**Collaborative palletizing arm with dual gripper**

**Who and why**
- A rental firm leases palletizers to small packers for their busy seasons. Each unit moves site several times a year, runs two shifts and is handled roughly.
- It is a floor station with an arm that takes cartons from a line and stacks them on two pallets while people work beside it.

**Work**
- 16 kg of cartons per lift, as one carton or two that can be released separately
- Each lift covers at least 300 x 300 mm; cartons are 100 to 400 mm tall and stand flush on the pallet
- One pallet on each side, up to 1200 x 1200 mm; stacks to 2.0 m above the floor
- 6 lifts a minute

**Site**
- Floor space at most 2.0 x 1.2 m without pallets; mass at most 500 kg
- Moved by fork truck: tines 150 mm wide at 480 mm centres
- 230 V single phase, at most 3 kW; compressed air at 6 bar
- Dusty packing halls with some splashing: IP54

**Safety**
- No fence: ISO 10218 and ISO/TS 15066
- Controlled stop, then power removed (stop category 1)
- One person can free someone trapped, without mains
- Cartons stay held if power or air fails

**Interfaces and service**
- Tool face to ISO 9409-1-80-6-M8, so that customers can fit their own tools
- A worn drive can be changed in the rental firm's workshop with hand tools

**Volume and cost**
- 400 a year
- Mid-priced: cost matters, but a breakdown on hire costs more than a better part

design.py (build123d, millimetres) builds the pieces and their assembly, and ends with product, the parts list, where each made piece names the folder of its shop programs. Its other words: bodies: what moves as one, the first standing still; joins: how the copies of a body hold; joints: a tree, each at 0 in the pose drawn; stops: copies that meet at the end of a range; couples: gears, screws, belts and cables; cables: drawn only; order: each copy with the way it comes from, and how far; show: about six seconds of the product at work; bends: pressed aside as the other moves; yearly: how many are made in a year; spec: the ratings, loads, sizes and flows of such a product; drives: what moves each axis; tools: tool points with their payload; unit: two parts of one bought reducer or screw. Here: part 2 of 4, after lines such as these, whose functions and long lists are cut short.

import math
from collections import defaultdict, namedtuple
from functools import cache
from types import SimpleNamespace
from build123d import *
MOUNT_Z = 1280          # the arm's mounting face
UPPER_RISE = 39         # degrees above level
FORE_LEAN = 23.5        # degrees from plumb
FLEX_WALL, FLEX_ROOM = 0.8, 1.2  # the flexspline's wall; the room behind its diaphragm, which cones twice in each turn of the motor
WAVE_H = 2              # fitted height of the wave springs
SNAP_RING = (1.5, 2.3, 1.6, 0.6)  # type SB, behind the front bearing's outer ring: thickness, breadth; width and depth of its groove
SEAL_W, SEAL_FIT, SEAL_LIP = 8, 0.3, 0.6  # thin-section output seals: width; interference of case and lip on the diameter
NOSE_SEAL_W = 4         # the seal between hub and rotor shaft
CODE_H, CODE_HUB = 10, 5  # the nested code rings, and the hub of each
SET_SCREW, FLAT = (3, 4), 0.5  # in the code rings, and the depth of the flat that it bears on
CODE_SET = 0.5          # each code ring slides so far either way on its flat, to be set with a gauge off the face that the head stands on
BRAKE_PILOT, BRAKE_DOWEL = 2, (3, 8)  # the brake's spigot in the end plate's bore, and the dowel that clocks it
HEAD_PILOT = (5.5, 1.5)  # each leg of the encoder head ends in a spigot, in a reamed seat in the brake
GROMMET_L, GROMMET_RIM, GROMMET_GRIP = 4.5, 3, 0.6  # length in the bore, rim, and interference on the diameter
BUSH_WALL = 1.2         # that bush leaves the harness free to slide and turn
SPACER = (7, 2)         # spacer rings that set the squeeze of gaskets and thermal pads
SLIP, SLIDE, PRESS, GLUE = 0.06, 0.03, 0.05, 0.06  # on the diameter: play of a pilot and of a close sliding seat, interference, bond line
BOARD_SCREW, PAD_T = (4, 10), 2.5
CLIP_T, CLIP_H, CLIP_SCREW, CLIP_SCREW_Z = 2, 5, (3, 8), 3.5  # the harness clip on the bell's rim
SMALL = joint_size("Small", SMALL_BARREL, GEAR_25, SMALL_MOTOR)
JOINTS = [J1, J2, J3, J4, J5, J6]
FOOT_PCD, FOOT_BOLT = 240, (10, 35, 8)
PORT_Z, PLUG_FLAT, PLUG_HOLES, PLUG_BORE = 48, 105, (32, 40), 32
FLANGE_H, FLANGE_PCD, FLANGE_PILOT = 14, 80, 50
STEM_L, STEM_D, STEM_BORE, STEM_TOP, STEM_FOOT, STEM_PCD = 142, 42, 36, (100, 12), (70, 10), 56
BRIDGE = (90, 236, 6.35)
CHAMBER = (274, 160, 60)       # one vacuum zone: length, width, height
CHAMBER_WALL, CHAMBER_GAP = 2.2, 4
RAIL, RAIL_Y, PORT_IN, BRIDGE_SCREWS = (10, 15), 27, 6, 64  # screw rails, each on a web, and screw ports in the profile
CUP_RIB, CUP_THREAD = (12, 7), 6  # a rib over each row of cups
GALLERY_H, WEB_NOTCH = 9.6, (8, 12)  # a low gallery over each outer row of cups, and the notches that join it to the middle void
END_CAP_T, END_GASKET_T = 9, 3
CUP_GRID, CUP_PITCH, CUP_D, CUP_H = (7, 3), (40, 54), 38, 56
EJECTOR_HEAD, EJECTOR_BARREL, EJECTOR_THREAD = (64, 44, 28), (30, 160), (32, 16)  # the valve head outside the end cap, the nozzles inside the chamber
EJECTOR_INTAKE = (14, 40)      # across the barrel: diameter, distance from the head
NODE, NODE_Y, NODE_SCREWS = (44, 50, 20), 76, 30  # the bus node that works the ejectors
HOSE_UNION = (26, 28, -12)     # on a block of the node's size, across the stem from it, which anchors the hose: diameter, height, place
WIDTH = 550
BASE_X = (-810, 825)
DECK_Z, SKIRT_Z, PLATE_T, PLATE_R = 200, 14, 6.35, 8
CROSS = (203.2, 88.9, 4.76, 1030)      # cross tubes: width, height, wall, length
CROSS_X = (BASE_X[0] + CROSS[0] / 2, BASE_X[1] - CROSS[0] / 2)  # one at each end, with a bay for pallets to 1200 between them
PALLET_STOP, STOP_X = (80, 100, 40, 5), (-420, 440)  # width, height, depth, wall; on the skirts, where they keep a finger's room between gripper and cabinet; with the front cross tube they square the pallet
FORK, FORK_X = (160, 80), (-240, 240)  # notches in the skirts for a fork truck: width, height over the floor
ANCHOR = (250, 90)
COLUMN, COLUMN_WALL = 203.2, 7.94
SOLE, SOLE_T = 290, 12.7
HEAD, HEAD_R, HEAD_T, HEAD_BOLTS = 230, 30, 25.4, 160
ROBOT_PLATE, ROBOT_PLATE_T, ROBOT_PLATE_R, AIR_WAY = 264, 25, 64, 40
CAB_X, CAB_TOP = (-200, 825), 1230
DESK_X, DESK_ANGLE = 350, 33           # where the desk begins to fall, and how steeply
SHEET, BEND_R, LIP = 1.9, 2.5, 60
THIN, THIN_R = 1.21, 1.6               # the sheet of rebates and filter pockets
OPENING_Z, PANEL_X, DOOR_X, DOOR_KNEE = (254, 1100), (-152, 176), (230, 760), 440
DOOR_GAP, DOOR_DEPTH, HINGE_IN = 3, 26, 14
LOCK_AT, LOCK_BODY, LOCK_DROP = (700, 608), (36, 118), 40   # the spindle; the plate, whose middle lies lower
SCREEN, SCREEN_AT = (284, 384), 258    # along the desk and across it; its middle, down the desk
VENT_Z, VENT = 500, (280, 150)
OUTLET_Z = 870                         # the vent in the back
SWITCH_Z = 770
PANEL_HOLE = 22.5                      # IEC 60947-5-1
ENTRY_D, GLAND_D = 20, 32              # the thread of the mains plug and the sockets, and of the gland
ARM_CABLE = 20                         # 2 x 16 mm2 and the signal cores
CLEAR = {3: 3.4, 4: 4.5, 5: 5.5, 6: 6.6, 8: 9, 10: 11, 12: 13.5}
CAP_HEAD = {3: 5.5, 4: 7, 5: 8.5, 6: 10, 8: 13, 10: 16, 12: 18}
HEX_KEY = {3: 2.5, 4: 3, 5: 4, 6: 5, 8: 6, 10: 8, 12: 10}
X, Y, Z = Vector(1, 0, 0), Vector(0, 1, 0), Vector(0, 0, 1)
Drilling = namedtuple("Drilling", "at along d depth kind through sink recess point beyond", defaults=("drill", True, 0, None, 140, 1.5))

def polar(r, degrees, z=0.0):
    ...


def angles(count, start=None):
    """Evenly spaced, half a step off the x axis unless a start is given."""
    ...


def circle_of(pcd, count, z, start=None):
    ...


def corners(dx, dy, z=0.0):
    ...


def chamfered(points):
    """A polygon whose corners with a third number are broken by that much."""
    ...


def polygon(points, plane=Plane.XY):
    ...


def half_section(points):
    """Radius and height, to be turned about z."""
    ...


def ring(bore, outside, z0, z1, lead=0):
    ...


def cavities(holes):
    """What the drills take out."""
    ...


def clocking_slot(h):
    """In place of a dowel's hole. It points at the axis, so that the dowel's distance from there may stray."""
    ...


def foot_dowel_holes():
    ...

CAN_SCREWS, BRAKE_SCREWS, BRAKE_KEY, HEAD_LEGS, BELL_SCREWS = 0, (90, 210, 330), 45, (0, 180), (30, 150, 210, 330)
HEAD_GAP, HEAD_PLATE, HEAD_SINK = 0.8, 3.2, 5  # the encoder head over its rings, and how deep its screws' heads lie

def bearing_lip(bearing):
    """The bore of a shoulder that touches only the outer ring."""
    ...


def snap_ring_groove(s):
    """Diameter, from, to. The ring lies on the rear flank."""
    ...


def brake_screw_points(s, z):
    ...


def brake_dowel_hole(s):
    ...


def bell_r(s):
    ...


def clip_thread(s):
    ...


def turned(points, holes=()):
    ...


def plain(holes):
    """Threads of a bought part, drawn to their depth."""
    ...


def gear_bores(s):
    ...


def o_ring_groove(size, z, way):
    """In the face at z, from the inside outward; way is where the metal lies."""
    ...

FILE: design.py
def make_flexspline(s):
    r, z0, wall = s.flex_d / 2, s.z_spline + 3, FLEX_WALL
    return turned([(r - wall, z0), (r, z0), (r, s.z_brim), (s.gear_d / 2 - 0.5, s.z_brim), (s.gear_d / 2 - 0.5, s.z_motor), *reversed(o_ring_groove(s.brim_ring, s.z_motor, -1)),
                   (s.spline_d / 2, s.z_motor), (s.spline_d / 2, s.z_brim + wall), (r - wall, s.z_brim + wall)], gear_bores(s))


def make_wave_generator(s):
    (z0, z1), bore, r = s.z_wave, s.bearing[0] / 2 - 1, s.flex_d / 2 - 0.9
    race, front, back = r - s.flex_d / 9, s.z_face + 1.5, s.z_roller - 1
    return turned([(bore, z0), (race, z0), (race, front), (r, front), (r, back), (bore + 4, back), (bore + 4, z1), (bore, z1)])


def roller_track(s, gap):
    r, z, v = s.spline_d / 2 + gap, (s.z_roller + s.z_brim) / 2, s.roller_w / 8
    return [(r, z - v), (r + v, z), (r, z + v)]


def make_roller_inner(s):
    """The inner ring, with its crossed rollers."""
    r, bore = s.spline_d / 2, s.flex_d / 2 + 2
    return turned([(bore, s.z_roller), (r, s.z_roller), *roller_track(s, 0), (r, s.z_brim - 1), (bore, s.z_brim - 1)])


def make_roller_outer(s):
    r, outside = s.spline_d / 2 + 0.1, (s.gear_d - SLIP) / 2
    return turned([(r, s.z_roller), *roller_track(s, 0.1), (r, s.z_brim), (outside, s.z_brim, 0.5), (outside, s.z_roller, 0.5)], gear_bores(s))


def make_stator(s):
    (z0, z1), r, bore = s.z_iron, (s.stator_d - GLUE) / 2, s.rotor_d / 2 + 0.5
    end, copper = s.z_stator + s.stator_l, s.stator_d / 2 - 2.5
    return turned([(bore, z0), (bore + 1.5, z0), (bore + 1.5, s.z_stator, 1), (copper, s.z_stator, 1), (copper, z0), (r, z0), (r, z1), (copper, z1), (copper, end, 0.5), (bore + 1.5, end, 1), (bore + 1.5, z1), (bore, z1)])


def make_magnet_rotor(s):
    return turned(ring(s.bearing[0] + 4, s.rotor_d, *s.z_iron, 0.3))


def ball_track(bearing, gap):
    d, outside, w = bearing
    t = (outside - d) / 2
    return [(d / 2 + 0.7 * t + gap, 0.3 * w), (d / 2 + 0.85 * t + gap, 0.5 * w), (d / 2 + 0.7 * t + gap, 0.7 * w)]


def make_bearing_inner(bearing):
    """The inner ring, with its balls."""
    d, outside, w = bearing
    land = d / 2 + 0.15 * (outside - d)
    return turned([(d / 2, 0, 0.3), (land, 0), (land, 0.3 * w), *ball_track(bearing, 0), (land, 0.7 * w), (land, w), (d / 2, w, 0.3)])


def make_bearing_outer(bearing):
    _, outside, w = bearing
    track = ball_track(bearing, 0.1)
    return turned([(track[0][0], 0), *track, (track[0][0], w), (outside / 2, w, 0.3), (outside / 2, 0, 0.3)])


def open_ring(bore, outside, t, gap):
    with BuildPart() as part:
        revolve(half_section(ring(bore, outside, 0, t)), Axis.Z, 360 - gap)
    return part.part


def make_circlip(s):
    t, breadth, _, d = s.circlip
    return open_ring(d, d + 2 * breadth, t, 12)


def make_snap_ring(s):
    d = snap_ring_groove(s)[0]
    return open_ring(d - 2 * SNAP_RING[1], d, SNAP_RING[0], 20)


def make_wave_spring(s):
    return turned(ring(bearing_lip(s.bearing) - 1, s.bearing[1] - 0.5, 0, WAVE_H))


def brake_disc_z(s):
    return s.z_brake + 0.2 * s.brake_l, s.z_brake + 0.35 * s.brake_l


def head_seats(s):
    return [Drilling(polar(s.bearing[0] / 2 + 11, a, s.z_brake + s.brake_l), -Z, *HEAD_PILOT) for a in HEAD_LEGS]


def brake_threads(s):
    return [Drilling(h.at - Z * h.depth, -Z, 3, 6.5, "tap") for h in head_seats(s)]


def make_brake(s):
    """Its spigot sits in the bore that is turned with the rear bearing's seat, and a slot in its face takes the dowel."""
    (z0, z1), bore, r, top = brake_disc_z(s), s.bearing[0] / 2 + 3, s.brake_d / 2, s.z_brake + s.brake_l
    slot, m, pilot, tip = r - 2.6 * s.brake_screw[0], s.brake_screw[0], (bearing_lip(s.bearing) - SLIP) / 2, s.z_brake - BRAKE_PILOT
    holes = [Drilling(at, -Z, CLEAR[m], s.brake_l) for at in brake_screw_points(s, top)]
    profile = [(bore, tip), (pilot, tip, 0.4), (pilot, s.z_brake), (r, s.z_brake), (r, top, 0.5), (bore, top), (bore, z1 + 0.1), (slot, z1 + 0.1), (slot, z0 - 0.1), (bore, z0 - 0.1)]
    with BuildPart() as brake:
        revolve(half_section(profile), Axis.Z)
        add(cavities(holes + head_seats(s) + plain(brake_threads(s))), mode=Mode.SUBTRACT)
        add(clocking_slot(Drilling(brake_dowel_hole(s).at, Z, BRAKE_DOWEL[0] + SLIP, 4)), mode=Mode.SUBTRACT)
    return brake.part


def make_brake_disc(s):
    (z0, z1), bore, r = brake_disc_z(s), s.bearing[0] / 2 - 1, s.brake_d / 2 - 2.6 * s.brake_screw[0] - 1
    front, back = s.z_brake + 1, s.z_code - CODE_SET  # its hub lies on the shaft's shoulder
    return turned([(bore, front), (bore + 3, front), (bore + 3, z0), (r, z0), (r, z1), (bore + 3, z1), (bore + 3, back), (bore, back)])


def motor_ring_thread(s):
    r = s.bearing[0] / 2
    return Drilling(Vector(r + 7, 0, s.z_code + CODE_HUB / 2), -X, SET_SCREW[0], 9.2, "tap")


def output_ring_thread(s):
    return Drilling(Vector(s.tube_seat / 2 + SET_SCREW[1], 0, s.z_code + CODE_H + CODE_HUB / 2), -X, SET_SCREW[0], SET_SCREW[1] + 0.2, "tap")


def make_motor_code_ring(s):
    r, z = s.bearing[0] / 2, s.z_code
    return turned([(r - 2, z), (r + 7, z), (r + 7, z + CODE_H), (r + 3.5, z + CODE_H), (r + 3.5, z + CODE_HUB), (r - 2, z + CODE_HUB)], plain([motor_ring_thread(s)]))


def make_output_code_ring(s):
    bore, hub, r, z0, z1 = s.tube_seat / 2, s.tube_seat / 2 + SET_SCREW[1], s.bearing[0] / 2 + 3, s.z_code + CODE_HUB + 1, s.z_code + CODE_H
    return turned([(bore, z0), (r, z0), (r, z1), (hub, z1), (hub, z1 + CODE_HUB), (bore, z1 + CODE_HUB)], plain([output_ring_thread(s)]))


def head_top(s):
    return s.z_code + CODE_H + HEAD_GAP + HEAD_PLATE


def head_r(s):
    return s.bearing[0] / 2 + 10


def head_holes(s):
    return [Drilling(Vector(h.at.X, h.at.Y, head_top(s)), -Z, CLEAR[3], head_top(s) - h.at.Z + h.depth, recess=(6, HEAD_SINK)) for h in head_seats(s)]


def make_encoder_head(s):
    with BuildPart() as head:
        with BuildSketch(Plane.XY.offset(head_top(s))):
            Circle(head_r(s))
            Circle(s.tube_seat / 2 + SET_SCREW[1] + 0.8, mode=Mode.SUBTRACT)
        extrude(amount=-HEAD_PLATE)
        with BuildSketch(Plane.XY.offset(head_top(s))):
            with Locations(*[(h.at.X, h.at.Y) for h in head_holes(s)]):
                Circle(3.6)
        extrude(amount=s.z_brake + s.brake_l - head_top(s))
        with Locations(*[h.at for h in head_seats(s)]):
            Cylinder((HEAD_PILOT[0] - SLIDE) / 2, HEAD_PILOT[1], align=(Align.CENTER, Align.CENTER, Align.MAX))
        chamfer(head.edges().group_by(Axis.Z)[0], 0.3)
        add(cavities(head_holes(s)), mode=Mode.SUBTRACT)
    return head.part


def make_lip_seal(s):
    lip, r = (s.hub_d - SEAL_LIP) / 2, (s.hub_d + SEAL_FIT) / 2 + s.seal_h
    return turned([(lip + 1.5, 0), (r, 0), (r, SEAL_W, 0.5), (r - 2, SEAL_W), (r - 2, 2), (lip + 3, 2), (lip + 2.5, SEAL_W - 1.5), (lip + 1, SEAL_W - 1.5), (lip, SEAL_W - 3)])


def make_nose_seal(s):
    """Keeps the gear's grease out of the hollow shaft, and so from brake and encoder."""
    lip, r, w = (s.nose[0] - SEAL_LIP) / 2, (s.nose[1] + SEAL_FIT) / 2, NOSE_SEAL_W
    return turned([(lip + 1, 0), (r, 0, 0.4), (r, w), (r - 1, w), (r - 1, 1.2), (lip + 1.8, 1.2), (lip + 1.4, w - 0.4), (lip + 0.6, w - 0.4), (lip, w - 1.4)])


def core_places(harness):
    """Place and diameter of each length, with a millimetre of rubber between them."""
    cores = harness.cores
    return [((k - len(cores) // 2) * ((d + cores[len(cores) // 2]) / 2 + 1), d) for k, d in enumerate(cores)]


def make_grommet(bore, harness):
    """Split. It grips the harness in the bell, so that no twist reaches the plug."""
    r = bore / 2
    return turned([(0, -GROMMET_RIM), (r + 2, -GROMMET_RIM, 0.5), (r + 2, 0), (r + GROMMET_GRIP / 2, 0), (r + GROMMET_GRIP / 2, GROMMET_L, 0.5), (0, GROMMET_L)],
                  [Drilling(Vector(0, y, -GROMMET_RIM), Z, d, GROMMET_RIM + GROMMET_L) for y, d in core_places(harness)])


def make_guide_bush(bore):
    """Open and flared: it keeps the harness off the hub's edge, and holds nothing."""
    r, inside = (bore + GROMMET_GRIP) / 2, bore / 2 - BUSH_WALL
    return turned([(inside, -GROMMET_RIM, 1.5), (r + 2, -GROMMET_RIM, 0.5), (r + 2, 0), (r, 0), (r, GROMMET_L, 0.4), (inside, GROMMET_L, 0.4)])


def make_harness_clip(s):
    """Screwed to the bell's rim; its jaws grip the harness that comes up from the branch, and take the next joint's twist off the plug."""
    rim, d = bell_r(s), max(s.trunk.cores)
    width = 2 * core_places(s.trunk)[-1][0] + d + 2 * CLIP_T
    with BuildPart() as clip:
        with Locations((rim, 0, s.z_roof - CLIP_H)):
            Box(s.rise + d / 5 - rim, width, CLIP_H, align=(Align.MIN, Align.CENTER, Align.MIN))
        fillet(clip.edges().filter_by(Axis.Z).group_by(Axis.X)[-1], 1)
        with Locations((rim, 0, s.z_roof)):
            Box(CLIP_T, 10, 2 * CLIP_SCREW_Z, align=(Align.MIN, Align.CENTER, Align.MIN))
        add(cavities([Drilling(Vector(s.rise, y, s.z_roof), -Z, core, CLIP_H) for y, core in core_places(s.trunk)] + [Drilling(clip_thread(s).at, X, CLEAR[CLIP_SCREW[0]], CLIP_T)]), mode=Mode.SUBTRACT)
    return clip.part


def make_thermal_pad(b):
    with BuildPart() as pad:
        Box(*b.pad, PAD_T, align=(Align.CENTER, Align.CENTER, Align.MIN))
    return pad.part


def make_plug(size):
    """A keyed, latching plug on its lead, and its socket, which is soldered to the board."""
    x, y, z = size
    with BuildPart() as plug:
        Box(x, y, z, align=(Align.CENTER, Align.CENTER, Align.MIN))
        chamfer(plug.edges().filter_by(Axis.X).group_by(Axis.Z)[-1].sort_by(Axis.Y)[0], z / 4)
    return plug.part


# ---------------------------------------------------------------- standard fasteners
def hex_prism(across, z0, z1):
    return Solid.extrude(polygon([tuple(polar(across / math.sqrt(3), a))[:2] for a in angles(6)], Plane.XY.offset(z0)), Z * (z1 - z0))


def socket_screw(profile, key, top, deep):
    with BuildPart() as screw:
        revolve(half_section(profile), Axis.Z)
        add(hex_prism(key, top - deep, top), mode=Mode.SUBTRACT)
    return screw.part


def make_cap_screw(m, length):
    return socket_screw([(0, -length), (m / 2, -length, min(0.12 * m, 0.6)), (m / 2, 0), (CAP_HEAD[m] / 2, 0), (CAP_HEAD[m] / 2, m, 0.08 * m), (0, m)], HEX_KEY[m], m, 0.55 * m)


def make_sunk_screw(m, length):
    return socket_screw([(0, -length), (m / 2, -length, 0.1 * m), (m / 2, -0.62 * m), (1.12 * m, 0), (0, 0)], {4: 2.5, 5: 3, 6: 4, 8: 5}[m], 0, 0.44 * m)


def make_button_screw(m, length):
    return socket_screw([(0, -length), (m / 2, -length, 0.12 * m), (m / 2, 0), (0.95 * m, 0), (0.95 * m, 0.08 * m), (0.86 * m, 0.22 * m), (0.39 * m, 0.55 * m), (0, 0.55 * m)], {4: 2.5, 5: 3}[m], 0.55 * m, 0.33 * m)


def make_set_screw(m, length):
    return socket_screw([(0, -length), (m / 2, -length, 0.12 * m), (m / 2, 0), (0, 0)], m / 2, 0, 0.52 * m)


def make_dowel(d, length):
    lead = min(d / 10, 0.6)
    return turned([(0, 0), (d / 2, 0, lead), (d / 2, length, lead), (0, length)])


# ---------------------------------------------------------------- gripper
ZONE_Y = (CHAMBER[1] + CHAMBER_GAP) / 2
EJECTOR_HOLE = EJECTOR_THREAD[0] + 0.5
STEM_PILOT = 3          # its spigot in the bridge
STEM_WINDOW = (SMALL.grommet, 40)  # the tool cable leaves the stem here: diameter, height over the bridge


def stem_profile():
    """The face on the tool flange is z = 0."""
    pilot, r = (FLANGE_PILOT - SLIP) / 2, STEM_D / 2
    return [(STEM_BORE / 2, 4, 0.5), (pilot, 4, 0.5), (pilot, 0), (STEM_TOP[0] / 2, 0, 0.5), (STEM_TOP[0] / 2, -STEM_TOP[1]), (r, -STEM_TOP[1]), (r, STEM_FOOT[1] - STEM_L),
            (STEM_FOOT[0] / 2, STEM_FOOT[1] - STEM_L), (STEM_FOOT[0] / 2, -STEM_L), (r - SLIP / 2, -STEM_L), (r - SLIP / 2, -STEM_L - STEM_PILOT, 0.5), (STEM_BORE / 2, -STEM_L - STEM_PILOT, 0.5)]


def stem_top_holes():
    return [Drilling(at, -Z, CLEAR[8], STEM_TOP[1]) for at in circle_of(FLANGE_PCD, 6, 0)] + [Drilling(polar(FLANGE_PCD / 2, 0), -Z, 8.1, STEM_TOP[1])]


def stem_foot_holes():
    return [Drilling(at, Z, 5, STEM_FOOT[1], "tap") for at in circle_of(STEM_PCD, 6, -STEM_L, 0)]


def stem_window():
    return [Drilling(Vector(0, STEM_D / 2, STEM_WINDOW[1] - STEM_L), -Y, STEM_WINDOW[0], STEM_D / 4 + 2)]


def make_stem():
    with BuildPart() as stem:
        revolve(half_section(stem_profile()), Axis.Z)
        add(cavities(stem_top_holes() + stem_foot_holes() + stem_window()), mode=Mode.SUBTRACT)
    return stem.part


def make_stem_plug():
    """Shuts the arm's cable way at its lower end."""
    r = (STEM_BORE + GROMMET_GRIP) / 2
    return turned([(0, -2), (r + 2, -2, 0.5), (r + 2, 0), (r, 0), (r, 8, 0.6), (r - BUSH_WALL, 8), (r - BUSH_WALL, 0), (0, 0)])


def bridge_stem_holes():
    return [Drilling(at, Z, CLEAR[5], BRIDGE[2], sink=2.24 * 5 + 0.4) for at in circle_of(STEM_PCD, 6, 0, 0)]


def bridge_zone_holes():
    return [Drilling(p + Y * side * ZONE_Y, -Z, CLEAR[5], BRIDGE[2]) for side in (-1, 1) for p in corners(BRIDGE_SCREWS, 2 * RAIL_Y, BRIDGE[2])]


def bridge_node_holes():
    """For the bus node and the hose block."""
    return [Drilling(at, Z, 4, BRIDGE[2], "tap") for at in corners(NODE_SCREWS, 2 * NODE_Y)]


def make_bridge():
    with BuildPart() as bridge:
        with BuildSketch():
            RectangleRounded(*BRIDGE[:2], 10)
            Circle(STEM_D / 2, mode=Mode.SUBTRACT)
        extrude(amount=BRIDGE[2])
        add(cavities(bridge_stem_holes() + bridge_zone_holes() + bridge_node_holes()), mode=Mode.SUBTRACT)
    return bridge.part


def chamber_rooms():
    """The voids of the profile, as y and z; the chamber's top is z = 0. Only the middle one and the two galleries are evacuated: 1.4 litres with the cups."""
    y, top, floor, web = CHAMBER[1] / 2 - CHAMBER_WALL, -CHAMBER_WALL, CHAMBER_WALL - CHAMBER[2], CHAMBER_WALL / 2
    boss, rib_top, roof = 2 * PORT_IN, CUP_RIB[1] - CHAMBER[2], floor + GALLERY_H
    boss_y = CHAMBER[1] / 2 - boss
    rib = lambda at: [(at - CUP_RIB[0] / 2, floor), (at - CUP_RIB[0] / 2, rib_top, 1), (at + CUP_RIB[0] / 2, rib_top, 1), (at + CUP_RIB[0] / 2, floor)]
    rail = lambda way, z: [(RAIL_Y + way * web, z), (RAIL_Y + way * web, -RAIL[1]), (RAIL_Y + way * RAIL[0] / 2, -RAIL[1], 1), (RAIL_Y + way * RAIL[0] / 2, top)]
    mirrored = lambda points: [(-p[0], *p[1:]) for p in reversed(points)]
    gallery = [(RAIL_Y + web, floor), *rib(CUP_PITCH[1]), (boss_y, floor), (boss_y, roof), (RAIL_Y + web, roof)]
    idle = [(y, roof + CHAMBER_WALL), (y, -boss), (boss_y, -boss, 3), (boss_y, top), *reversed(rail(1, roof + CHAMBER_WALL))]
    return [chamfered(room) for room in (mirrored(idle), mirrored(gallery), [*rib(0), *rail(-1, floor), *mirrored(rail(-1, floor))], gallery, idle)]


def chamber_outline():
    return chamfered([(p.X, p.Y - CHAMBER[2] / 2, 2) for p in corners(*CHAMBER[1:])])


def end_screw_points():
    return corners(CHAMBER[1] - 2 * PORT_IN, CHAMBER[2] - 2 * PORT_IN)


def cup_points():
    return [Vector((i - (CUP_GRID[0] - 1) / 2) * CUP_PITCH[0], (k - (CUP_GRID[1] - 1) / 2) * CUP_PITCH[1], -CHAMBER[2]) for i in range(CUP_GRID[0]) for k in range(CUP_GRID[1])]


def chamber_top_holes():
    return [Drilling(at, -Z, 5, 10, "tap", False) for at in corners(BRIDGE_SCREWS, 2 * RAIL_Y)]


def chamber_cup_holes():
    return [Drilling(at, Z, CUP_THREAD, CUP_RIB[1], "tap") for at in cup_points()]


def chamber_end_holes():
    """Threads for the end caps, and a notch at each end of the webs that lets the air pass from the galleries."""
    threads = [Drilling(Vector(i * CHAMBER[0] / 2, p.X, p.Y - CHAMBER[2] / 2), -X * i, 4, 12, "tap", False) for i in (-1, 1) for p in end_screw_points()]
    return threads + [Drilling(Vector(i * CHAMBER[0] / 2, k * RAIL_Y, CHAMBER_WALL + GALLERY_H / 2 - CHAMBER[2]), -X * i, *WEB_NOTCH, through=False, point=118) for i in (-1, 1) for k in (-1, 1)]


def make_chamber():
    start = Plane.YZ.offset(-CHAMBER[0] / 2)
    with BuildPart() as chamber:
        extrude(polygon(chamber_outline(), start), CHAMBER[0], dir=X)
        extrude([polygon(room, start) for room in chamber_rooms()], CHAMBER[0], dir=X, mode=Mode.SUBTRACT)
        add(cavities(chamber_top_holes() + chamber_cup_holes() + chamber_end_holes()), mode=Mode.SUBTRACT)
    return chamber.part


def end_cap_holes():
    return [Drilling(p + Z * END_CAP_T, -Z, CLEAR[4], END_CAP_T, recess=(8, 2.5)) for p in end_screw_points()]


def make_end_cap():
    with BuildPart() as cap:
        with BuildSketch():
            RectangleRounded(*CHAMBER[1:], 3)
        extrude(amount=END_CAP_T)
        add(cavities(end_cap_holes()), mode=Mode.SUBTRACT)
    return cap.part


def make_ejector_cap():
    with BuildPart() as cap:
        add(make_end_cap())
        Cylinder(EJECTOR_HOLE / 2, 2 * END_CAP_T, mode=Mode.SUBTRACT)
    return cap.part


def make_end_gasket():
    with BuildPart() as gasket:
        with BuildSketch():
            RectangleRounded(*CHAMBER[1:], 3)
            RectangleRounded(2 * RAIL_Y - RAIL[0], CHAMBER[2] - 2 * CUP_RIB[1], 3, mode=Mode.SUBTRACT)
            with Locations(*end_screw_points()):
                Circle(SPACER[0] / 2 + 0.1, mode=Mode.SUBTRACT)
        extrude(amount=END_GASKET_T)
    return gasket.part


def make_spacer():
    return turned(ring(4.3, SPACER[0], 0, SPACER[1]))


def make_cup():
    """A bellows cup on its threaded stem; z = 0 bears on the chamber."""
    r, neck, fold = CUP_D / 2, CUP_D / 2 - 7, (CUP_H - 8) / 6
    waves = [(r if k % 2 == 0 else neck, -CUP_H + fold * k * 1.1) for k in range(5)]
    inside = [(a - 1.8, z) for a, z in reversed(waves)]
    return turned([(1.75, CUP_RIB[1]), (CUP_THREAD / 2, CUP_RIB[1]), (CUP_THREAD / 2, 0), (9, 0), (9, -5), (neck + 2, -8), (r, waves[-1][1] + 3), *reversed(waves), *reversed(inside), (neck, -11), (1.75, -11)])


def make_ejector():
    """Its head seals on the end cap at z = 0, and holds the valves and the silencer. At 320 litres a minute it draws a zone to -60 kPa in 0.3 s."""
    with BuildPart() as ejector:
        with BuildSketch():
            RectangleRounded(*EJECTOR_HEAD[:2], 3)
        extrude(amount=EJECTOR_HEAD[2])
        for d, length in (EJECTOR_THREAD, EJECTOR_BARREL):
            Cylinder(d / 2, length, align=(Align.CENTER, Align.CENTER, Align.MAX))
        with Locations((0, 0, -EJECTOR_INTAKE[1])):
            Cylinder(EJECTOR_INTAKE[0] / 2, EJECTOR_HEAD[1], rotation=(90, 0, 0), mode=Mode.SUBTRACT)
    return ejector.part


def make_bus_node():
    with BuildPart() as node:
        with BuildSketch():
            RectangleRounded(*NODE[:2], 3)
            with Locations((-NODE_SCREWS / 2, 0), (NODE_SCREWS / 2, 0)):
                Circle(CLEAR[4] / 2, mode=Mode.SUBTRACT)
        extrude(amount=NODE[2])
    return node.part


def make_hose_block():
    d, height, y = HOSE_UNION
    with BuildPart() as block:
        add(make_bus_node())
        with Locations((0, y, NODE[2])):
            Cylinder(d / 2, height, align=(Align.CENTER, Align.CENTER, Align.MIN))
        chamfer(block.edges().group_by(Axis.Z)[-1], 2)
    return block.part


# ---------------------------------------------------------------- base and column
CROSS_TOP = PLATE_T + CROSS[1]
BULKHEAD_X = (BASE_X[0], -COLUMN / 2, COLUMN / 2 - PLATE_T, BASE_X[1] - PLATE_T)
HEAD_Z = MOUNT_Z - ROBOT_PLATE_T - HEAD_T
COLUMN_L = HEAD_Z - DECK_Z - SOLE_T
COLUMN_PORT = (25, 700)                 # the air tube enters here: diameter, height
LIP_SCREWS = [Vector(x, WIDTH / 2 - LIP + 14, DECK_Z) for x in (-90, 120, 480, 730)]
CONTROL_BOX, CONTROL_AT = (360, 220, 480), (490, 100)
IO_BOX, IO_AT = (300, 130, 360), (490, -130)
BOX_FOOT = (20, 3)
# Earth screws in the deck, each with its lug pointing along x or against it: from the mains plug, to the cabinet, to the two doors and to the control box
EARTHS = [Plane((x, y, DECK_Z), x_dir=X * way, z_dir=Z) for x, y, way in ((-160, 190, 1), (-120, -190, -1), (200, -200, 1), (200, 200, 1), (200, 70, 1))]
BOX_EARTH = Plane((-CONTROL_BOX[0] / 2, -30, 90), x_dir=-Z, z_dir=-X)  # the bare earth terminal on the control box
EARTH_STACK, STUD_FLANGE = (0.7, 1), 0.8               # lock washer and lug; the foot of a weld stud
SENSOR_AT, SENSOR_D, DECK_WAY = (230, 120), 18, 30     # pallet sensors in the skirts
SENSOR_LEADS, AIR_TUBE = [(-5, 4), (5, 4)], 12         # place and diameter of their leads in the deck; the air tube up the column
DESK_Z = CAB_TOP - (CAB_X[1] - DESK_X) * math.tan(math.radians(DESK_ANGLE))


def box_feet(size):
    return corners(size[0] + BOX_FOOT[0], size[1] - 40)


def deck_threads():
    boxes = [p + Vector(*at, DECK_Z) for size, at in ((CONTROL_BOX, CONTROL_AT), (IO_BOX, IO_AT)) for p in box_feet(size)]
    return [Drilling(at, -Z, 6, PLATE_T, "tap") for at in boxes + [e.origin for e in EARTHS] + [Vector(p.X, side * p.Y, p.Z) for side in (-1, 1) for p in LIP_SCREWS]]


def make_deck():
    with BuildPart() as deck:
        with BuildSketch(Plane.YZ.offset(BASE_X[0])) as section:
            with Locations((0, SKIRT_Z)):
                Rectangle(WIDTH, DECK_Z - SKIRT_Z, align=(Align.CENTER, Align.MIN))
                Rectangle(WIDTH - 2 * PLATE_T, DECK_Z - SKIRT_Z - PLATE_T, align=(Align.CENTER, Align.MIN), mode=Mode.SUBTRACT)
            fillet(section.vertices().group_by(Axis.Y)[-1], PLATE_R + PLATE_T)
            fillet([v for v in section.vertices() if math.dist((abs(v.X), v.Y), (WIDTH / 2 - PLATE_T, DECK_Z - PLATE_T)) < 0.01], PLATE_R)
        extrude(amount=BASE_X[1] - BASE_X[0])
        with Locations(*[(x, 0, CROSS_TOP) for x in CROSS_X]):
            Box(CROSS[0] + 1, 2 * WIDTH, DECK_Z, align=(Align.CENTER, Align.CENTER, Align.MAX), mode=Mode.SUBTRACT)
        with Locations(*[(x, 0, FORK[1]) for x in FORK_X]):
            Box(FORK[0], 2 * WIDTH, DECK_Z, align=(Align.CENTER, Align.CENTER, Align.MAX), mode=Mode.SUBTRACT)
        add(cavities([Drilling(Vector(SENSOR_AT[0], -WIDTH, SENSOR_AT[1]), Y, SENSOR_D + 0.5, 2 * WIDTH), Drilling(Vector(SENSOR_AT[0], 0, DECK_Z), -Z, DECK_WAY, PLATE_T)]), mode=Mode.SUBTRACT)
        add(cavities(deck_threads()), mode=Mode.SUBTRACT)
    return deck.part

def flat_plate(outline, t, holes=()):
    """A flat piece from the laser: its outline, and round holes as (x, y, diameter)."""
    with BuildPart() as plate:
        extrude(outline, t, dir=Z)
        for x, y, d in holes:
            with Locations((x, y, t / 2)):
                Cylinder(d / 2, t, mode=Mode.SUBTRACT)
    return plate.part


def rounded(length, width, r):
    face = polygon(oblong(length, width))
    return face.fillet_2d(r, face.vertices())


def make_bulkhead():
    y, z = WIDTH / 2 - PLATE_T, DECK_Z - PLATE_T - CROSS_TOP
    face = polygon([(-y, 0), (y, 0), (y, z), (-y, z)])
    return flat_plate(face.fillet_2d(PLATE_R + 0.5, face.vertices().group_by(Axis.Y)[-1]), PLATE_T)


def box_tube(w, h, wall, length):
    with BuildPart() as tube:
        with BuildSketch():
            RectangleRounded(w, h, 2 * wall)
            RectangleRounded(w - 2 * wall, h - 2 * wall, wall, mode=Mode.SUBTRACT)
        extrude(amount=length)
    return tube.part


def make_cross_tube():
    return box_tube(*CROSS)


def make_tube_cap():
    return flat_plate(rounded(CROSS[0] - 3, CROSS[1] - 3, 2 * CROSS[2]), CROSS[2], [(0, 0, 6)])  # with a vent


def make_anchor_foot():
    return flat_plate(rounded(*ANCHOR, 10), PLATE_T, [(ANCHOR[0] / 2 - 24, 0, 18)])


def make_pallet_stop():
    """A length of tube that stands upright on the skirt, which is at z = 0."""
    width, height, deep, wall = PALLET_STOP
    return Pos(0, height / 2, deep / 2) * Rot(90, 0, 0) * box_tube(width, deep, wall, height)


def make_sole():
    return flat_plate(rounded(SOLE, SOLE, 15), SOLE_T)


def column_port():
    return [Drilling(Vector(-COLUMN / 2, 0, COLUMN_PORT[1] - DECK_Z - SOLE_T), X, COLUMN_PORT[0], COLUMN_WALL)]


def make_column():
    with BuildPart() as column:
        add(box_tube(COLUMN, COLUMN, COLUMN_WALL, COLUMN_L))
        add(cavities(column_port()), mode=Mode.SUBTRACT)
    return column.part


def head_threads():
    return [Drilling(at, -Z, 12, HEAD_T, "tap") for at in corners(HEAD_BOLTS, HEAD_BOLTS, HEAD_T)]


def make_column_head():
    with BuildPart() as head:
        add(flat_plate(rounded(HEAD, HEAD, HEAD_R), HEAD_T, [(0, 0, AIR_WAY)]))
        add(cavities(head_threads()), mode=Mode.SUBTRACT)
    return head.part


def plate_bolt_holes():
    return [Drilling(at, -Z, CLEAR[12], ROBOT_PLATE_T, recess=(20, 13)) for at in corners(HEAD_BOLTS, HEAD_BOLTS, ROBOT_PLATE_T)]


def plate_foot_holes():
    return ([Drilling(at, -Z, FOOT_BOLT[0], ROBOT_PLATE_T, "tap") for at in circle_of(FOOT_PCD, FOOT_BOLT[2], ROBOT_PLATE_T)]
            + [Drilling(h.at + Z * ROBOT_PLATE_T, -Z, 8, 11, "ream", False) for h in foot_dowel_holes()])


def make_robot_plate():
    with BuildPart() as plate:
        add(flat_plate(rounded(ROBOT_PLATE, ROBOT_PLATE, ROBOT_PLATE_R), ROBOT_PLATE_T, [(0, 0, AIR_WAY)]))
        add(cavities(plate_bolt_holes() + plate_foot_holes()), mode=Mode.SUBTRACT)
    return plate.part


# ---------------------------------------------------------------- cabinet
INNER = WIDTH / 2 - SHEET
LUG_T = 6.35
PANEL_GAP, PANEL_SCREW_IN = 3, 16
HOOK_T, HOOK_PLAY, HOOK_NOSE = 6.35, 0.3, 2.2     # the service panels hang on two ears of their rebates while the screws are out
# A rebate is welded behind each opening, and the edge of the door or panel presses the foam strip on it by 28%
# The corners of all these trays are welded shut, and the stitched seams and the cabinet's foot are caulked
REBATE_OUT, REBATE_LAP, REBATE_ROOM = 12, 14, 6.5  # outside and inside the opening's edge; how much deeper it is than the door
STRIP, COLLAR_GRIP = (12, 10), 3                  # the foam's width and height; how far it is pressed against the column's head
HINGE_RELIEF = 5                                  # at the hinge, rebate and strip stand back so far from the door's swinging edge
EAR, EAR_Z = (14, 20), 360                        # over the middle of the opening
STANDOFF_D, PANEL_POST = 7.1, 25                  # self-clinching stand-offs, and the length of those that the panels are screwed to
PANEL_DEPTH = PANEL_POST - REBATE_ROOM
# A filter slides into a pocket behind each vent. The fan on the front pocket draws only through it, and keeps the cabinet over the room's pressure
FILTER, FILTER_PLAY, FILTER_GRIP, PLENUM = (300, 170, 20), 0.5, 10, 10
DESK = Plane((DESK_X, 0, CAB_TOP), x_dir=polar(1, 0).rotate(Axis.Y, DESK_ANGLE), z_dir=Z.rotate(Axis.Y, DESK_ANGLE))
FRONT = Plane((CAB_X[1], 0, 0), x_dir=Y, z_dir=X)
BACK = Plane((CAB_X[0], 0, 0), x_dir=-Y, z_dir=-X)
LAMPS = [(30, -115), (30, 115)]                   # on the desk
BUTTONS = [(82, -155), (82, 0), (82, 155)]
MAIN_SWITCH, STOP_BUTTON, AXIS_SELECTOR, RELEASE_BUTTON = ((y, SWITCH_Z) for y in (0, 140, -85, -140))  # on the front
MAINS_INLET, ARM_GLAND = (-180, 290), (-150, 1150)              # on the back
CONVEYOR_SOCKETS, GUARD_SOCKET, NETWORK_SOCKET = [(130, 500), (130, 545)], (-130, 500), (-130, 545)  # on the back
REGULATOR_AT, REGULATOR_SCREWS = (0, COLUMN_PORT[1]), 70        # on the back
SCREEN_RIM, FAN, FAN_BORE, FAN_SCREWS = 16, (120, 38), 114, 105
SLOT_W, SLOT_PITCH = 7, 15
WASHER_T, PIN_D, PIN_L = 1.6, 8, 6
DOOR_PLAY, PIN_PLAY, CAM_PLAY = 1, 0.5, 0.3       # under the upper hinge lug, round the pins, and between cam and keeper
HINGE = Vector(DOOR_X[0] + DOOR_GAP + HINGE_IN, WIDTH / 2 - HINGE_IN, 0)
CAM_DEPTH = DOOR_DEPTH + 20
LIP_NOTCHES = [(LIP + 0.5, SHEET + 0.3), (SHEET + BEND_R, SHEET + BEND_R)]  # front and back clear the foot flanges of the sides, and their bends
CAM_SQUARE, CAM_T, CAM_W = 7, 4, 20
CAM_RAMP = (7, 3, 30)                             # on both edges, to draw the door onto its seal: width, rise, length


def side_plane(side):
    """The outer face of a side wall, with z into the cabinet; side is -1 for the near wall."""
    return Plane((0, side * WIDTH / 2, 0), x_dir=X, z_dir=-Y * side)


def on_side(points, side):
    return [(x, side * z) for x, z in points]


def fold_in(points, edges, by):
    """The outline with these edges moved in."""
    turn = math.copysign(1, sum(a[0] * b[1] - a[1] * b[0] for a, b in zip(points, points[1:] + points[:1])))
    lines = []
    for k, (a, b) in enumerate(zip(points, points[1:] + points[:1])):
        along = (Vector(b) - Vector(a)).normalized()
        lines.append((Vector(a) + Z.cross(along) * turn * by * (k in edges), along))
    meet = lambda p, u, q, v: p + u * ((q - p).cross(v).Z / u.cross(v).Z)
    return [tuple(meet(*before, *line))[:2] for before, line in zip(lines[-1:] + lines[:-1], lines)]


def flanges(base, edges, height, t=SHEET, inner=BEND_R):
    """Square flanges that rise from these edges of a flat base."""
    middle, out = polygon(base).center(), []
    for k in edges:
        a, b = Vector(base[k]), Vector(base[(k + 1) % len(base)])
        away = (b - a).normalized().cross(Z)
        away *= math.copysign(1, away.dot(a - middle))
        outer, plane = inner + t, Plane(a, x_dir=away, z_dir=away.cross(Z))
        at = lambda u, v: plane.from_local_coords((u, v))
        arc = lambda r: Edge.make_three_point_arc(at(0, outer - r), at(r / math.sqrt(2), outer - r / math.sqrt(2)), at(r, outer))
        runs = [(at(outer, outer), at(outer, height)), (at(outer, height), at(inner, height)), (at(inner, height), at(inner, outer)), (at(0, t), at(0, 0))]
        out.append(Solid.extrude(Face(Wire([arc(outer), arc(inner), *(Edge.make_line(*r) for r in runs)])), b - a))
    return out


def shrunk(points, by):
    return fold_in(points, range(len(points)), by)


def oblong(width, height):
    return [(p.X, p.Y) for p in corners(width, height)]


def door_opening():
    drop = (DOOR_X[1] - DOOR_KNEE) * math.tan(math.radians(DESK_ANGLE))
    return [(DOOR_X[0], OPENING_Z[0]), (DOOR_X[1], OPENING_Z[0]), (DOOR_X[1], OPENING_Z[1] - drop), (DOOR_KNEE, OPENING_Z[1]), (DOOR_X[0], OPENING_Z[1])]


def panel_opening():
    return [(PANEL_X[0], OPENING_Z[0]), (PANEL_X[1], OPENING_Z[0]), (PANEL_X[1], OPENING_Z[1]), (PANEL_X[0], OPENING_Z[1])]


def side_base(side):
    outline = on_side([(CAB_X[0], DECK_Z), (CAB_X[1], DECK_Z), (CAB_X[1], DESK_Z), (DESK_X, CAB_TOP), (CAB_X[0], CAB_TOP)], side)
    return fold_in(outline, [0], BEND_R + SHEET)


def side_face(side):
    """The flat of a side wall above its foot flange."""
    base = side_base(side)
    face = polygon(base)
    face = face.fillet_2d(BEND_R + SHEET, [v for v in face.vertices() if any(math.dist((v.X, v.Y), p) < 0.01 for p in base[2:4])])
    return Face(face.outer_wire(), [polygon(on_side(p, side)).outer_wire() for p in (door_opening(), panel_opening())])


def make_side_wall(side):
    plane = side_plane(side)
    with BuildPart() as wall:
        extrude(plane * side_face(side), SHEET, dir=plane.z_dir)
        add([plane * f for f in flanges(side_base(side), [0], LIP)])
        add(cavities([Drilling(Vector(p.X, side * p.Y, p.Z), Z, 8, SHEET) for p in LIP_SCREWS]), mode=Mode.SUBTRACT)
    return wall.part


def door_base(side):
    return shrunk(on_side(door_opening(), side), DOOR_GAP + BEND_R + SHEET)


def lock_holes():
    """x, z, diameter."""
    return [(*LOCK_AT, PANEL_HOLE), *((LOCK_AT[0], LOCK_AT[1] - drop, CLEAR[4]) for drop in (25, 85))]


def make_door(side):
    plane = side_plane(side)
    with BuildPart() as door:
        extrude(plane * polygon(door_base(side)), SHEET, dir=plane.z_dir)
        add([plane * f for f in flanges(door_base(side), range(5), DOOR_DEPTH)])
        add(cavities([Drilling(Vector(x, side * WIDTH / 2, z), plane.z_dir, d, SHEET) for x, z, d in lock_holes()]), mode=Mode.SUBTRACT)
        add(cavities([Drilling(Vector(HINGE.X, side * HINGE.Y, DECK_Z), Z, PIN_D + PIN_PLAY, CAB_TOP)]), mode=Mode.SUBTRACT)
    return door.part


HATCH = (PANEL_X[1] - PANEL_X[0], OPENING_Z[1] - OPENING_Z[0])  # the service opening, about its middle
PANEL_SCREWS = shrunk(oblong(*HATCH), PANEL_GAP + PANEL_SCREW_IN)
PANEL_BASE = shrunk(oblong(*HATCH), PANEL_GAP + BEND_R + SHEET)
POCKET = (FILTER[0] + 2 * (FILTER_PLAY + THIN), FILTER[1] - FILTER_GRIP + THIN, PLENUM + FILTER[2] + FILTER_PLAY)

# A folded tray: the outline of its flat, the faces that are cut from this, its flanges as (edges, height), thickness and bend radius
Tray = namedtuple("Tray", "base cuts rims t radius", defaults=(THIN, THIN_R))


def discs(points, d):
    return [Face(Wire.make_circle(d / 2, Plane((*p, 0)))) for p in points]


def make_tray(tray):
    with BuildPart() as part:
        extrude(polygon(tray.base), tray.t, dir=Z)
        extrude(tray.cuts, tray.t, dir=Z, mode=Mode.SUBTRACT)
        for edges, height in tray.rims:
            add(flanges(tray.base, edges, height, tray.t, tray.radius))
    return part.part


def service_panel():
    return Tray(PANEL_BASE, discs(PANEL_SCREWS, 6), [(range(4), PANEL_DEPTH)], SHEET, BEND_R)


def rebate(opening, depth, cuts):
    return Tray(shrunk(opening, THIN + THIN_R - REBATE_OUT), cuts, [(range(len(opening)), depth + REBATE_ROOM)])


def door_seal_line(side):
    """The outline of the door's seal, from the opening's corner under the hinge."""
    return fold_in(on_side([(x - DOOR_X[0], z - OPENING_Z[0]) for x, z in door_opening()], -side), [4], -HINGE_RELIEF)


def door_rebate(side):
    return rebate(door_seal_line(side), DOOR_DEPTH, [polygon(shrunk(door_seal_line(side), REBATE_LAP))])


def panel_rebate():
    """With a gusset in each corner for a screw, and two ears for the hooks."""
    x, z = (size / 2 - REBATE_LAP for size in HATCH)
    tip, gusset = x - EAR[0], z - EAR[0]
    half = [(tip, -z), (tip, -gusset, 3), (x, -gusset), (x, EAR_Z - EAR[1]), (tip, EAR_Z - EAR[1], 3), (tip, EAR_Z, 1), (x, EAR_Z), (x, gusset), (tip, gusset, 3), (tip, z)]
    return rebate(oblong(*HATCH), PANEL_DEPTH, [polygon(half + [(-p[0], *p[1:]) for p in reversed(half)]), *discs(PANEL_SCREWS, STANDOFF_D)])


def filter_pocket():
    """The filter goes in past the low top flange; four stand-offs keep it against the wall."""
    return Tray(shrunk(oblong(*POCKET[:2]), THIN + THIN_R), discs([(0, 0)], FAN_BORE) + discs(oblong(FAN_SCREWS, FAN_SCREWS), STANDOFF_D), [([2], PLENUM), ([0, 1, 3], POCKET[2])])


def make_seal_strip(opening):
    with BuildPart() as strip:
        extrude(polygon(opening), STRIP[1], dir=Z)
        extrude(polygon(shrunk(opening, STRIP[0])), STRIP[1], dir=Z, mode=Mode.SUBTRACT)
    return strip.part


def make_column_seal():
    """The same strip, stuck on the hood."""
    with BuildPart() as strip:
        with BuildSketch():
            for grow, mode in ((STRIP[0] - COLLAR_GRIP, Mode.ADD), (-COLLAR_GRIP, Mode.SUBTRACT)):
                RectangleRounded(HEAD + 2 * grow, HEAD + 2 * grow, HEAD_R + grow, mode=mode)
        extrude(amount=STRIP[1])
    return strip.part


def make_standoff(m, length):
    return turned(ring(m, STANDOFF_D, 0, length))


def make_filter():
    """A pleated fleece in a frame with two ribs."""
    (width, height, deep), wall, fleece, folds = FILTER, 5, 1.5, 16
    zigzag = [((k / folds - 0.5) * (height - wall), 1 + (deep - 2 - fleece) * (k % 2)) for k in range(folds + 1)]
    with BuildPart() as panel:
        with BuildSketch():
            Rectangle(width, height)
            Rectangle(width - 2 * wall, height - 2 * wall, mode=Mode.SUBTRACT)
            with Locations((0, height / 2)):
                Rectangle(width, FILTER_GRIP + wall, align=(Align.CENTER, Align.MAX))
            with GridLocations(FAN_SCREWS, 0, 2, 1):
                Rectangle(wall, height)
        extrude(amount=deep)
        extrude(polygon(zigzag + [(y, z + fleece) for y, z in reversed(zigzag)], Plane.YZ.offset(wall - width / 2)), width - 2 * wall, dir=X)
    return panel.part


def lug_thread(m):
    return [Drilling(Vector(0, 0, LUG_T), -Z, m, LUG_T, "tap")]


def lug(points, holes=()):
    face = polygon(points)
    with BuildPart() as part:
        extrude(face.fillet_2d(1.5, face.vertices()), LUG_T, dir=Z)
        if holes:
            add(cavities(holes), mode=Mode.SUBTRACT)
    return part.part


def make_panel_hook():
    """x = 0 on the back of the panel, y = 0 over the ear; lifted by its nose, the panel comes off."""
    top, behind = 10, PANEL_POST + 0.6
    return flat_plate(polygon([(0, 0), (behind, 0), (behind, -HOOK_PLAY - HOOK_NOSE), (behind + 6, -HOOK_PLAY - HOOK_NOSE), (behind + 6, top, 2), (0, top)]), HOOK_T)


def make_hinge_lug():
    wall = HINGE_IN - SHEET
    return lug([(-16, -7.5), (16, -7.5), (16, wall), (-16, wall)], lug_thread(6))


def make_keeper():
    """Reaches round the rebate: its tip stops the door, and the lock's cam bears on its back; x = 0 at the opening's edge, y = 0 at the wall's face."""
    foot, tip, over, back = REBATE_OUT + 8, -REBATE_LAP - 2, SHEET + DOOR_DEPTH + REBATE_ROOM + 1, CAM_DEPTH - CAM_PLAY
    return lug([(foot, SHEET), (foot + 22, SHEET), (foot + 22, back), (tip - 10, back), (tip - 10, SHEET), (tip, SHEET), (tip, over), (foot, over)])


def vent_slots(z):
    """y, z, length."""
    rows = round(VENT[1] / SLOT_PITCH)
    side = VENT[0] / 2 - FAN[0] / 2
    return [(y, z + (k - (rows - 1) / 2) * SLOT_PITCH, length) for k in range(rows) for y, length in ((0, FAN_SCREWS - 15), (-(VENT[0] - side) / 2, side), ((VENT[0] - side) / 2, side))]


def screen_screws():
    return [p + X * SCREEN_AT for p in corners(SCREEN[0] - SCREEN_RIM, SCREEN[1] - SCREEN_RIM)]


def hood_cuts():
    """What is cut from the top, the desk and the front, each in its own plane."""
    with BuildSketch() as top:
        RectangleRounded(HEAD + 6, HEAD + 6, HEAD_R + 3)
    with BuildSketch() as desk:
        with Locations((SCREEN_AT, 0)):
            RectangleRounded(SCREEN[0] - 2 * SCREEN_RIM, SCREEN[1] - 2 * SCREEN_RIM, 3)
        with Locations(*LAMPS, *BUTTONS):
            Circle(PANEL_HOLE / 2)
        with Locations(*screen_screws()):
            Circle(CLEAR[4] / 2)
    with BuildSketch() as front:
        for y, z, length in vent_slots(VENT_Z):
            with Locations((y, z)):
                SlotOverall(length, SLOT_W)
        with Locations(MAIN_SWITCH, STOP_BUTTON, AXIS_SELECTOR, RELEASE_BUTTON):
            Circle(PANEL_HOLE / 2)
        with Locations((-WIDTH / 2, DECK_Z), (WIDTH / 2, DECK_Z)):
            for width, height in LIP_NOTCHES:
                Rectangle(2 * width, 2 * height)
    return [(Plane.XY.offset(CAB_TOP), top.sketch), (DESK, desk.sketch), (FRONT, front.sketch)]


HOOD_LINE = [(CAB_X[0], CAB_TOP), (DESK_X, CAB_TOP), (CAB_X[1], DESK_Z), (CAB_X[1], DECK_Z)]


def make_hood():
    outer = HOOD_LINE + [(CAB_X[0], DECK_Z)]
    inner = fold_in(outer, range(3), SHEET)[:4]
    section = polygon(HOOD_LINE + inner[::-1], Plane.XZ.offset(INNER))
    for points, r in ((HOOD_LINE[1:3], BEND_R + SHEET), (inner[1:3], BEND_R)):
        section = section.fillet_2d(r, [v for v in section.vertices() if any(math.dist((v.X, v.Z), p) < 0.01 for p in points)])
    cuts = hood_cuts()
    with BuildPart() as hood:
        extrude(section, 2 * INNER, dir=Y)
        for plane, sketch in cuts:
            extrude(plane * sketch, SHEET, dir=-plane.z_dir, mode=Mode.SUBTRACT)
    return hood.part


def regulator_screws():
    return [(REGULATOR_AT[0] + i * REGULATOR_SCREWS / 2, REGULATOR_AT[1]) for i in (-1, 1)]


def make_back_wall():
    with BuildPart() as wall:
        with BuildSketch():
            with Locations((0, DECK_Z)):
                Rectangle(2 * INNER, CAB_TOP - SHEET - DECK_Z, align=(Align.CENTER, Align.MIN))
            with Locations((-WIDTH / 2, DECK_Z), (WIDTH / 2, DECK_Z)):
                for width, height in LIP_NOTCHES:
                    Rectangle(2 * width, 2 * height, mode=Mode.SUBTRACT)
            for across, z, length in vent_slots(OUTLET_Z):
                with Locations((across, z)):
                    SlotOverall(length, SLOT_W, mode=Mode.SUBTRACT)
            with Locations(MAINS_INLET, *CONVEYOR_SOCKETS, GUARD_SOCKET, NETWORK_SOCKET):
                Circle(ENTRY_D / 2 + 0.25, mode=Mode.SUBTRACT)
            with Locations(ARM_GLAND):
                Circle(GLAND_D / 2 + 0.25, mode=Mode.SUBTRACT)
            with Locations(REGULATOR_AT):
                Circle(PANEL_HOLE / 2, mode=Mode.SUBTRACT)
            with Locations(*regulator_screws()):
                Circle(CLEAR[5] / 2, mode=Mode.SUBTRACT)
        extrude(amount=SHEET)
    return wall.part


# Bought parts of the cabinet; on a panel, z = 0 is its face
def panel_device(head, d=22, deep=42, bore=0):
    return turned([(bore, -deep), (d / 2 - 1.5, -deep), (d / 2 - 1.5, -16), (d / 2, -16), (d / 2, 0), *head, (bore, head[-1][1])])


def make_push_button():
    return panel_device([(14, 0), (14, 4, 1.5), (9, 4), (9, 6, 1)])


def make_lamp():
    return panel_device([(15, 0), (15, 10), (13, 16), (7, 20)])


def make_stop_button():
    return panel_device([(30, 0), (30, 1), (14, 1), (14, 14), (20, 16), (20, 24), (14, 29)])


def make_main_switch():
    with BuildPart() as switch:
        add(panel_device([(32, 0), (32, 6, 1), (24, 6), (24, 14, 1)]))
        with Locations((0, 0, 14)):
            Box(10, 46, 16, align=(Align.CENTER, Align.CENTER, Align.MIN))
    return switch.part


def make_axis_selector():
    """Chooses the brake that the release button opens: none, or one of the six."""
    with BuildPart() as selector:
        add(panel_device([(24, 0), (24, 2), (14, 2), (14, 10, 1)]))
        with Locations((0, 0, 10)):
            Box(28, 7, 14, align=(Align.CENTER, Align.CENTER, Align.MIN))
        with Locations((0, 0, 2)), PolarLocations(19, len(JOINTS) + 1, 0, 180, endpoint=True):
            Box(6, 1, 1, mode=Mode.SUBTRACT)
    return selector.part


def make_gland():
    return panel_device([(21, 0), (21, 6), (17, 6), (17, 10), (20, 10), (20, 28, 4)], GLAND_D, deep=17, bore=ARM_CABLE / 2)


def make_line_socket():
    return panel_device([(13, 0), (13, 4), (7.5, 4), (7.5, 14, 1)], ENTRY_D)


def make_mains_inlet():
    return panel_device([(16, 0), (16, 4), (13.5, 4), (13.5, 34, 2)], ENTRY_D)


def make_pallet_sensor():
    return panel_device([(12, 0), (12, 5, 1)], SENSOR_D, 50)


def make_panel_nut(d):
    with BuildPart() as nut:
        add(hex_prism(d + 5, 0, 5))
        Cylinder(d / 2, 10, mode=Mode.SUBTRACT)
    return nut.part


def screen_threads():
    return [Drilling(p - X * SCREEN_AT, Z, 4, 7, "tap") for p in screen_screws()]


def make_touchscreen():
    with BuildPart() as screen:
        with BuildSketch():
            RectangleRounded(*SCREEN, 4)
        extrude(amount=8)
        with BuildSketch():
            RectangleRounded(SCREEN[0] - 2 * SCREEN_RIM - 2, SCREEN[1] - 2 * SCREEN_RIM - 2, 3)
        extrude(amount=-45)
        with Locations((0, 0, 8)):
            Box(SCREEN[0] - 3 * SCREEN_RIM, SCREEN[1] - 3 * SCREEN_RIM, 4, mode=Mode.SUBTRACT)
        add(cavities(plain(screen_threads())), mode=Mode.SUBTRACT)
    return screen.part


def make_screen_glass():
    with BuildPart() as glass:
        with Locations((0, 0, 7)):
            Box(SCREEN[0] - 3 * SCREEN_RIM - 3, SCREEN[1] - 3 * SCREEN_RIM - 3, 2)
    return glass.part


def make_fan():
    with BuildPart() as fan:
        with BuildSketch():
            RectangleRounded(FAN[0], FAN[0], 6)
            Circle(FAN_BORE / 2, mode=Mode.SUBTRACT)
            Circle(24)
            Rectangle(FAN[0] - 2, 5)
            Rectangle(5, FAN[0] - 2)
            with Locations(*corners(FAN_SCREWS, FAN_SCREWS)):
                Circle(CLEAR[4] / 2, mode=Mode.SUBTRACT)
        extrude(amount=FAN[1])
    return fan.part


def box_earth_thread():
    return [Drilling(BOX_EARTH.origin, -BOX_EARTH.z_dir, 6, 10, "tap")]


def make_electrical_box(size, threads=()):
    with BuildPart() as box:
        with BuildSketch():
            RectangleRounded(*size[:2], 6)
        extrude(amount=size[2])
        with BuildSketch():
            Rectangle(size[0] + 2 * BOX_FOOT[0], size[1] - 16)
            with Locations(*box_feet(size)):
                Circle(3.5, mode=Mode.SUBTRACT)
        extrude(amount=BOX_FOOT[1])
        if threads:
            add(cavities(plain(threads)), mode=Mode.SUBTRACT)
    return box.part


def regulator_threads():
    return [Drilling(Vector(i * REGULATOR_SCREWS / 2, 0, 0), Z, 5, 12, "tap") for i in (-1, 1)]


def make_regulator():
    with BuildPart() as unit:
        Box(REGULATOR_SCREWS + 16, 44, 56, align=(Align.CENTER, Align.CENTER, Align.MIN))
        with BuildSketch(Plane.XZ):
            with Locations((0, 30)):
                Circle(21)
        extrude(amount=120)      # the bowl
        with BuildSketch(Plane.XZ):
            with Locations((0, 30)):
                Circle(17)
        extrude(amount=-66)      # the knob
        with Locations((0, 0, 56)):
            Cylinder(20, 18, align=(Align.CENTER, Align.CENTER, Align.MIN))  # the gauge
        add(cavities(plain(regulator_threads())), mode=Mode.SUBTRACT)
    return unit.part


def lock_threads():
    return [Drilling(Vector(0, z - LOCK_AT[1], 0), Z, 4, 7, "tap") for _, z, _ in lock_holes()[1:]]


def make_lock_body():
    with BuildPart() as body:
        with BuildSketch():
            with Locations((0, -LOCK_DROP)):
                RectangleRounded(*LOCK_BODY, 6)
        extrude(amount=8)
        Cylinder(11, CAM_DEPTH - 0.3, align=(Align.CENTER, Align.CENTER, Align.MAX))
        Cylinder(5.05, 4 * CAM_DEPTH, mode=Mode.SUBTRACT)
        add(cavities(plain(lock_threads())), mode=Mode.SUBTRACT)
    return body.part


def cam_thread():
    return [Drilling(Z * (0.2 - CAM_DEPTH - CAM_T), Z, 5, 14, "tap")]


def make_lock_handle():
    with BuildPart() as handle:
        with BuildSketch(Plane.XY.offset(8.1)):
            with Locations((0, -LOCK_DROP)):
                RectangleRounded(LOCK_BODY[0] - 12, LOCK_BODY[1] - 14, 8)
        extrude(amount=7)
        with BuildSketch(Plane.XY.offset(8.1)):
            Circle(5)
        extrude(amount=-CAM_DEPTH - 8.1)
        with Locations((0, 0, -CAM_DEPTH)):
            Box(CAM_SQUARE, CAM_SQUARE, CAM_T - 0.2, align=(Align.CENTER, Align.CENTER, Align.MAX))
        add(cavities(plain(cam_thread())), mode=Mode.SUBTRACT)
    return handle.part


def make_lock_cam():
    reach = DOOR_X[1] - LOCK_AT[0] - 2
    with BuildPart() as cam:
        with BuildSketch():
            with Locations((reach / 2 - 5, 0)):
                SlotOverall(reach + 10, CAM_W)
            Rectangle(CAM_SQUARE + 0.1, CAM_SQUARE + 0.1, mode=Mode.SUBTRACT)
        extrude(amount=CAM_T)
        width, rise, length = CAM_RAMP
        ramps = [polygon([(k * (CAM_W / 2 - width), 0), (k * CAM_W / 2, 0), (k * CAM_W / 2, rise)], Plane.YZ.offset(reach - length)) for k in (-1, 1)]
        extrude(ramps, length, dir=X, mode=Mode.SUBTRACT)
    return cam.part


def make_hinge_pin():
    return socket_screw([(0, -9), (3, -9, 0.5), (3, 0), (PIN_D / 2, 0), (PIN_D / 2, PIN_L), (6.5, PIN_L), (6.5, PIN_L + 5.5, 0.5), (0, PIN_L + 5.5)], 4, PIN_L + 5.5, 3)


def make_hinge_washer():
    return turned(ring(8.4, 16, 0, WASHER_T))


def make_bushing(d, cables):
    """Shuts a hole of diameter d round these cables or tubes: place and diameter."""
    r = d / 2
    return turned([(0, -2), (r + 3, -2, 0.5), (r + 3, 0), (r - 0.3, 0), (r + 0.3, 1), (r + 0.3, 10, 1), (r - 2.5, 10), (r - 2.5, 0), (0, 0)], [Drilling(Vector(0, y, -2), Z, size, 2) for y, size in cables])


def make_washer():
    return turned(ring(6.4, 12, 0, WASHER_T))


def make_nut():
    with BuildPart() as nut:
        add(hex_prism(10, 0, 5.2))
        Cylinder(3, 12, mode=Mode.SUBTRACT)
    return nut.part


def make_earth_stud():
    return turned([(0, 0), (3.75, 0), (3.75, STUD_FLANGE), (3, STUD_FLANGE), (3, 10, 0.5), (0, 10)])


def make_lock_washer():
    return turned(ring(6.4, 11, 0, EARTH_STACK[0]))


def make_earth_lug():
    with BuildPart() as part:
        with BuildSketch():
            Circle(6)
            Rectangle(12, 5, align=(Align.MIN, Align.CENTER))
            Circle(3.2, mode=Mode.SUBTRACT)
        extrude(amount=EARTH_STACK[1])
        with BuildSketch(Plane.YZ.offset(9)):
            with Locations((0, 2.8)):
                Circle(2.7)
        extrude(amount=11)
    return part.part


def make_base_socket():
    with BuildPart() as socket:
        with BuildSketch():
            RectangleRounded(PLUG_HOLES[0] + 12, PLUG_HOLES[1] + 10, 4)
            with Locations(*corners(*PLUG_HOLES)):
                Circle(CLEAR[4] / 2, mode=Mode.SUBTRACT)
        extrude(amount=4)
        Cylinder(20, 30, align=(Align.CENTER, Align.CENTER, Align.MIN))
        Cylinder(PLUG_BORE / 2 - 0.5, 10, align=(Align.CENTER, Align.CENTER, Align.MAX))
    return socket.part


BASE_PLUG, PLUG_DROP = (64, 96, 86), 8  # its hood, which hangs low enough to leave 28 for a finger under the turning shoulder


def make_base_plug():
    with BuildPart() as plug:
        with BuildSketch(Plane.XY.offset(44)):
            with Locations((0, -PLUG_DROP)):
                RectangleRounded(*BASE_PLUG[:2], 14)
        extrude(amount=BASE_PLUG[2])
        chamfer(plug.edges().group_by(Axis.Z)[-1], 8)
        with BuildSketch(Plane.XY.offset(14)):
            Circle(27)
        extrude(amount=30)
        Cylinder(20, 30, align=(Align.CENTER, Align.CENTER, Align.MIN), mode=Mode.SUBTRACT)
    return plug.part


FITTING_THREAD, BARB_END, UNION_END = 34, 46, 38  # the hose fitting: its thread, which stands into the foot, and its two ends
TUBE_NUT = (19, 25, 44)  # across its flats; from, to


def make_hose_fitting():
    """A spigot for the 12 x 8 tube inside the foot, and a union nut for the hose; z = 0 seals on the spot face."""
    ridge = 5 - BARB_END
    return turned([(3, -BARB_END), (3.8, -BARB_END), (4.5, ridge), (4, ridge), (4, -FITTING_THREAD), (8, -FITTING_THREAD, 1), (8, 0), (15, 0), (15, 12, 1), (13, 12), (13, UNION_END, 2),
                   (5, UNION_END), (5, 4 - FITTING_THREAD), (3, 2 - FITTING_THREAD)])


def tube_nut_thread():
    return Drilling(Z * -TUBE_NUT[1], -Z, 16, FITTING_THREAD - TUBE_NUT[1] + 2, "tap")


def make_tube_nut():
    """Its cone squeezes the tube's wall from 2 to 1.5 on the spigot's ridge."""
    across, start, end = TUBE_NUT
    cone = -start - tube_nut_thread().depth
    with BuildPart() as nut:
        add(hex_prism(across, -end, -start))
        revolve(half_section([(0, -start), (8, -start), (8, cone), (6, cone - 4), (6, -end), (0, -end)]), Axis.Z, mode=Mode.SUBTRACT)
    return nut.part


# ---------------------------------------------------------------- where everything stands
UP_ARM = Vector(-math.cos(math.radians(UPPER_RISE)), 0, math.sin(math.radians(UPPER_RISE)))
DOWN_ARM = Vector(-math.sin(math.radians(FORE_LEAN)), 0, -math.cos(math.radians(FORE_LEAN)))
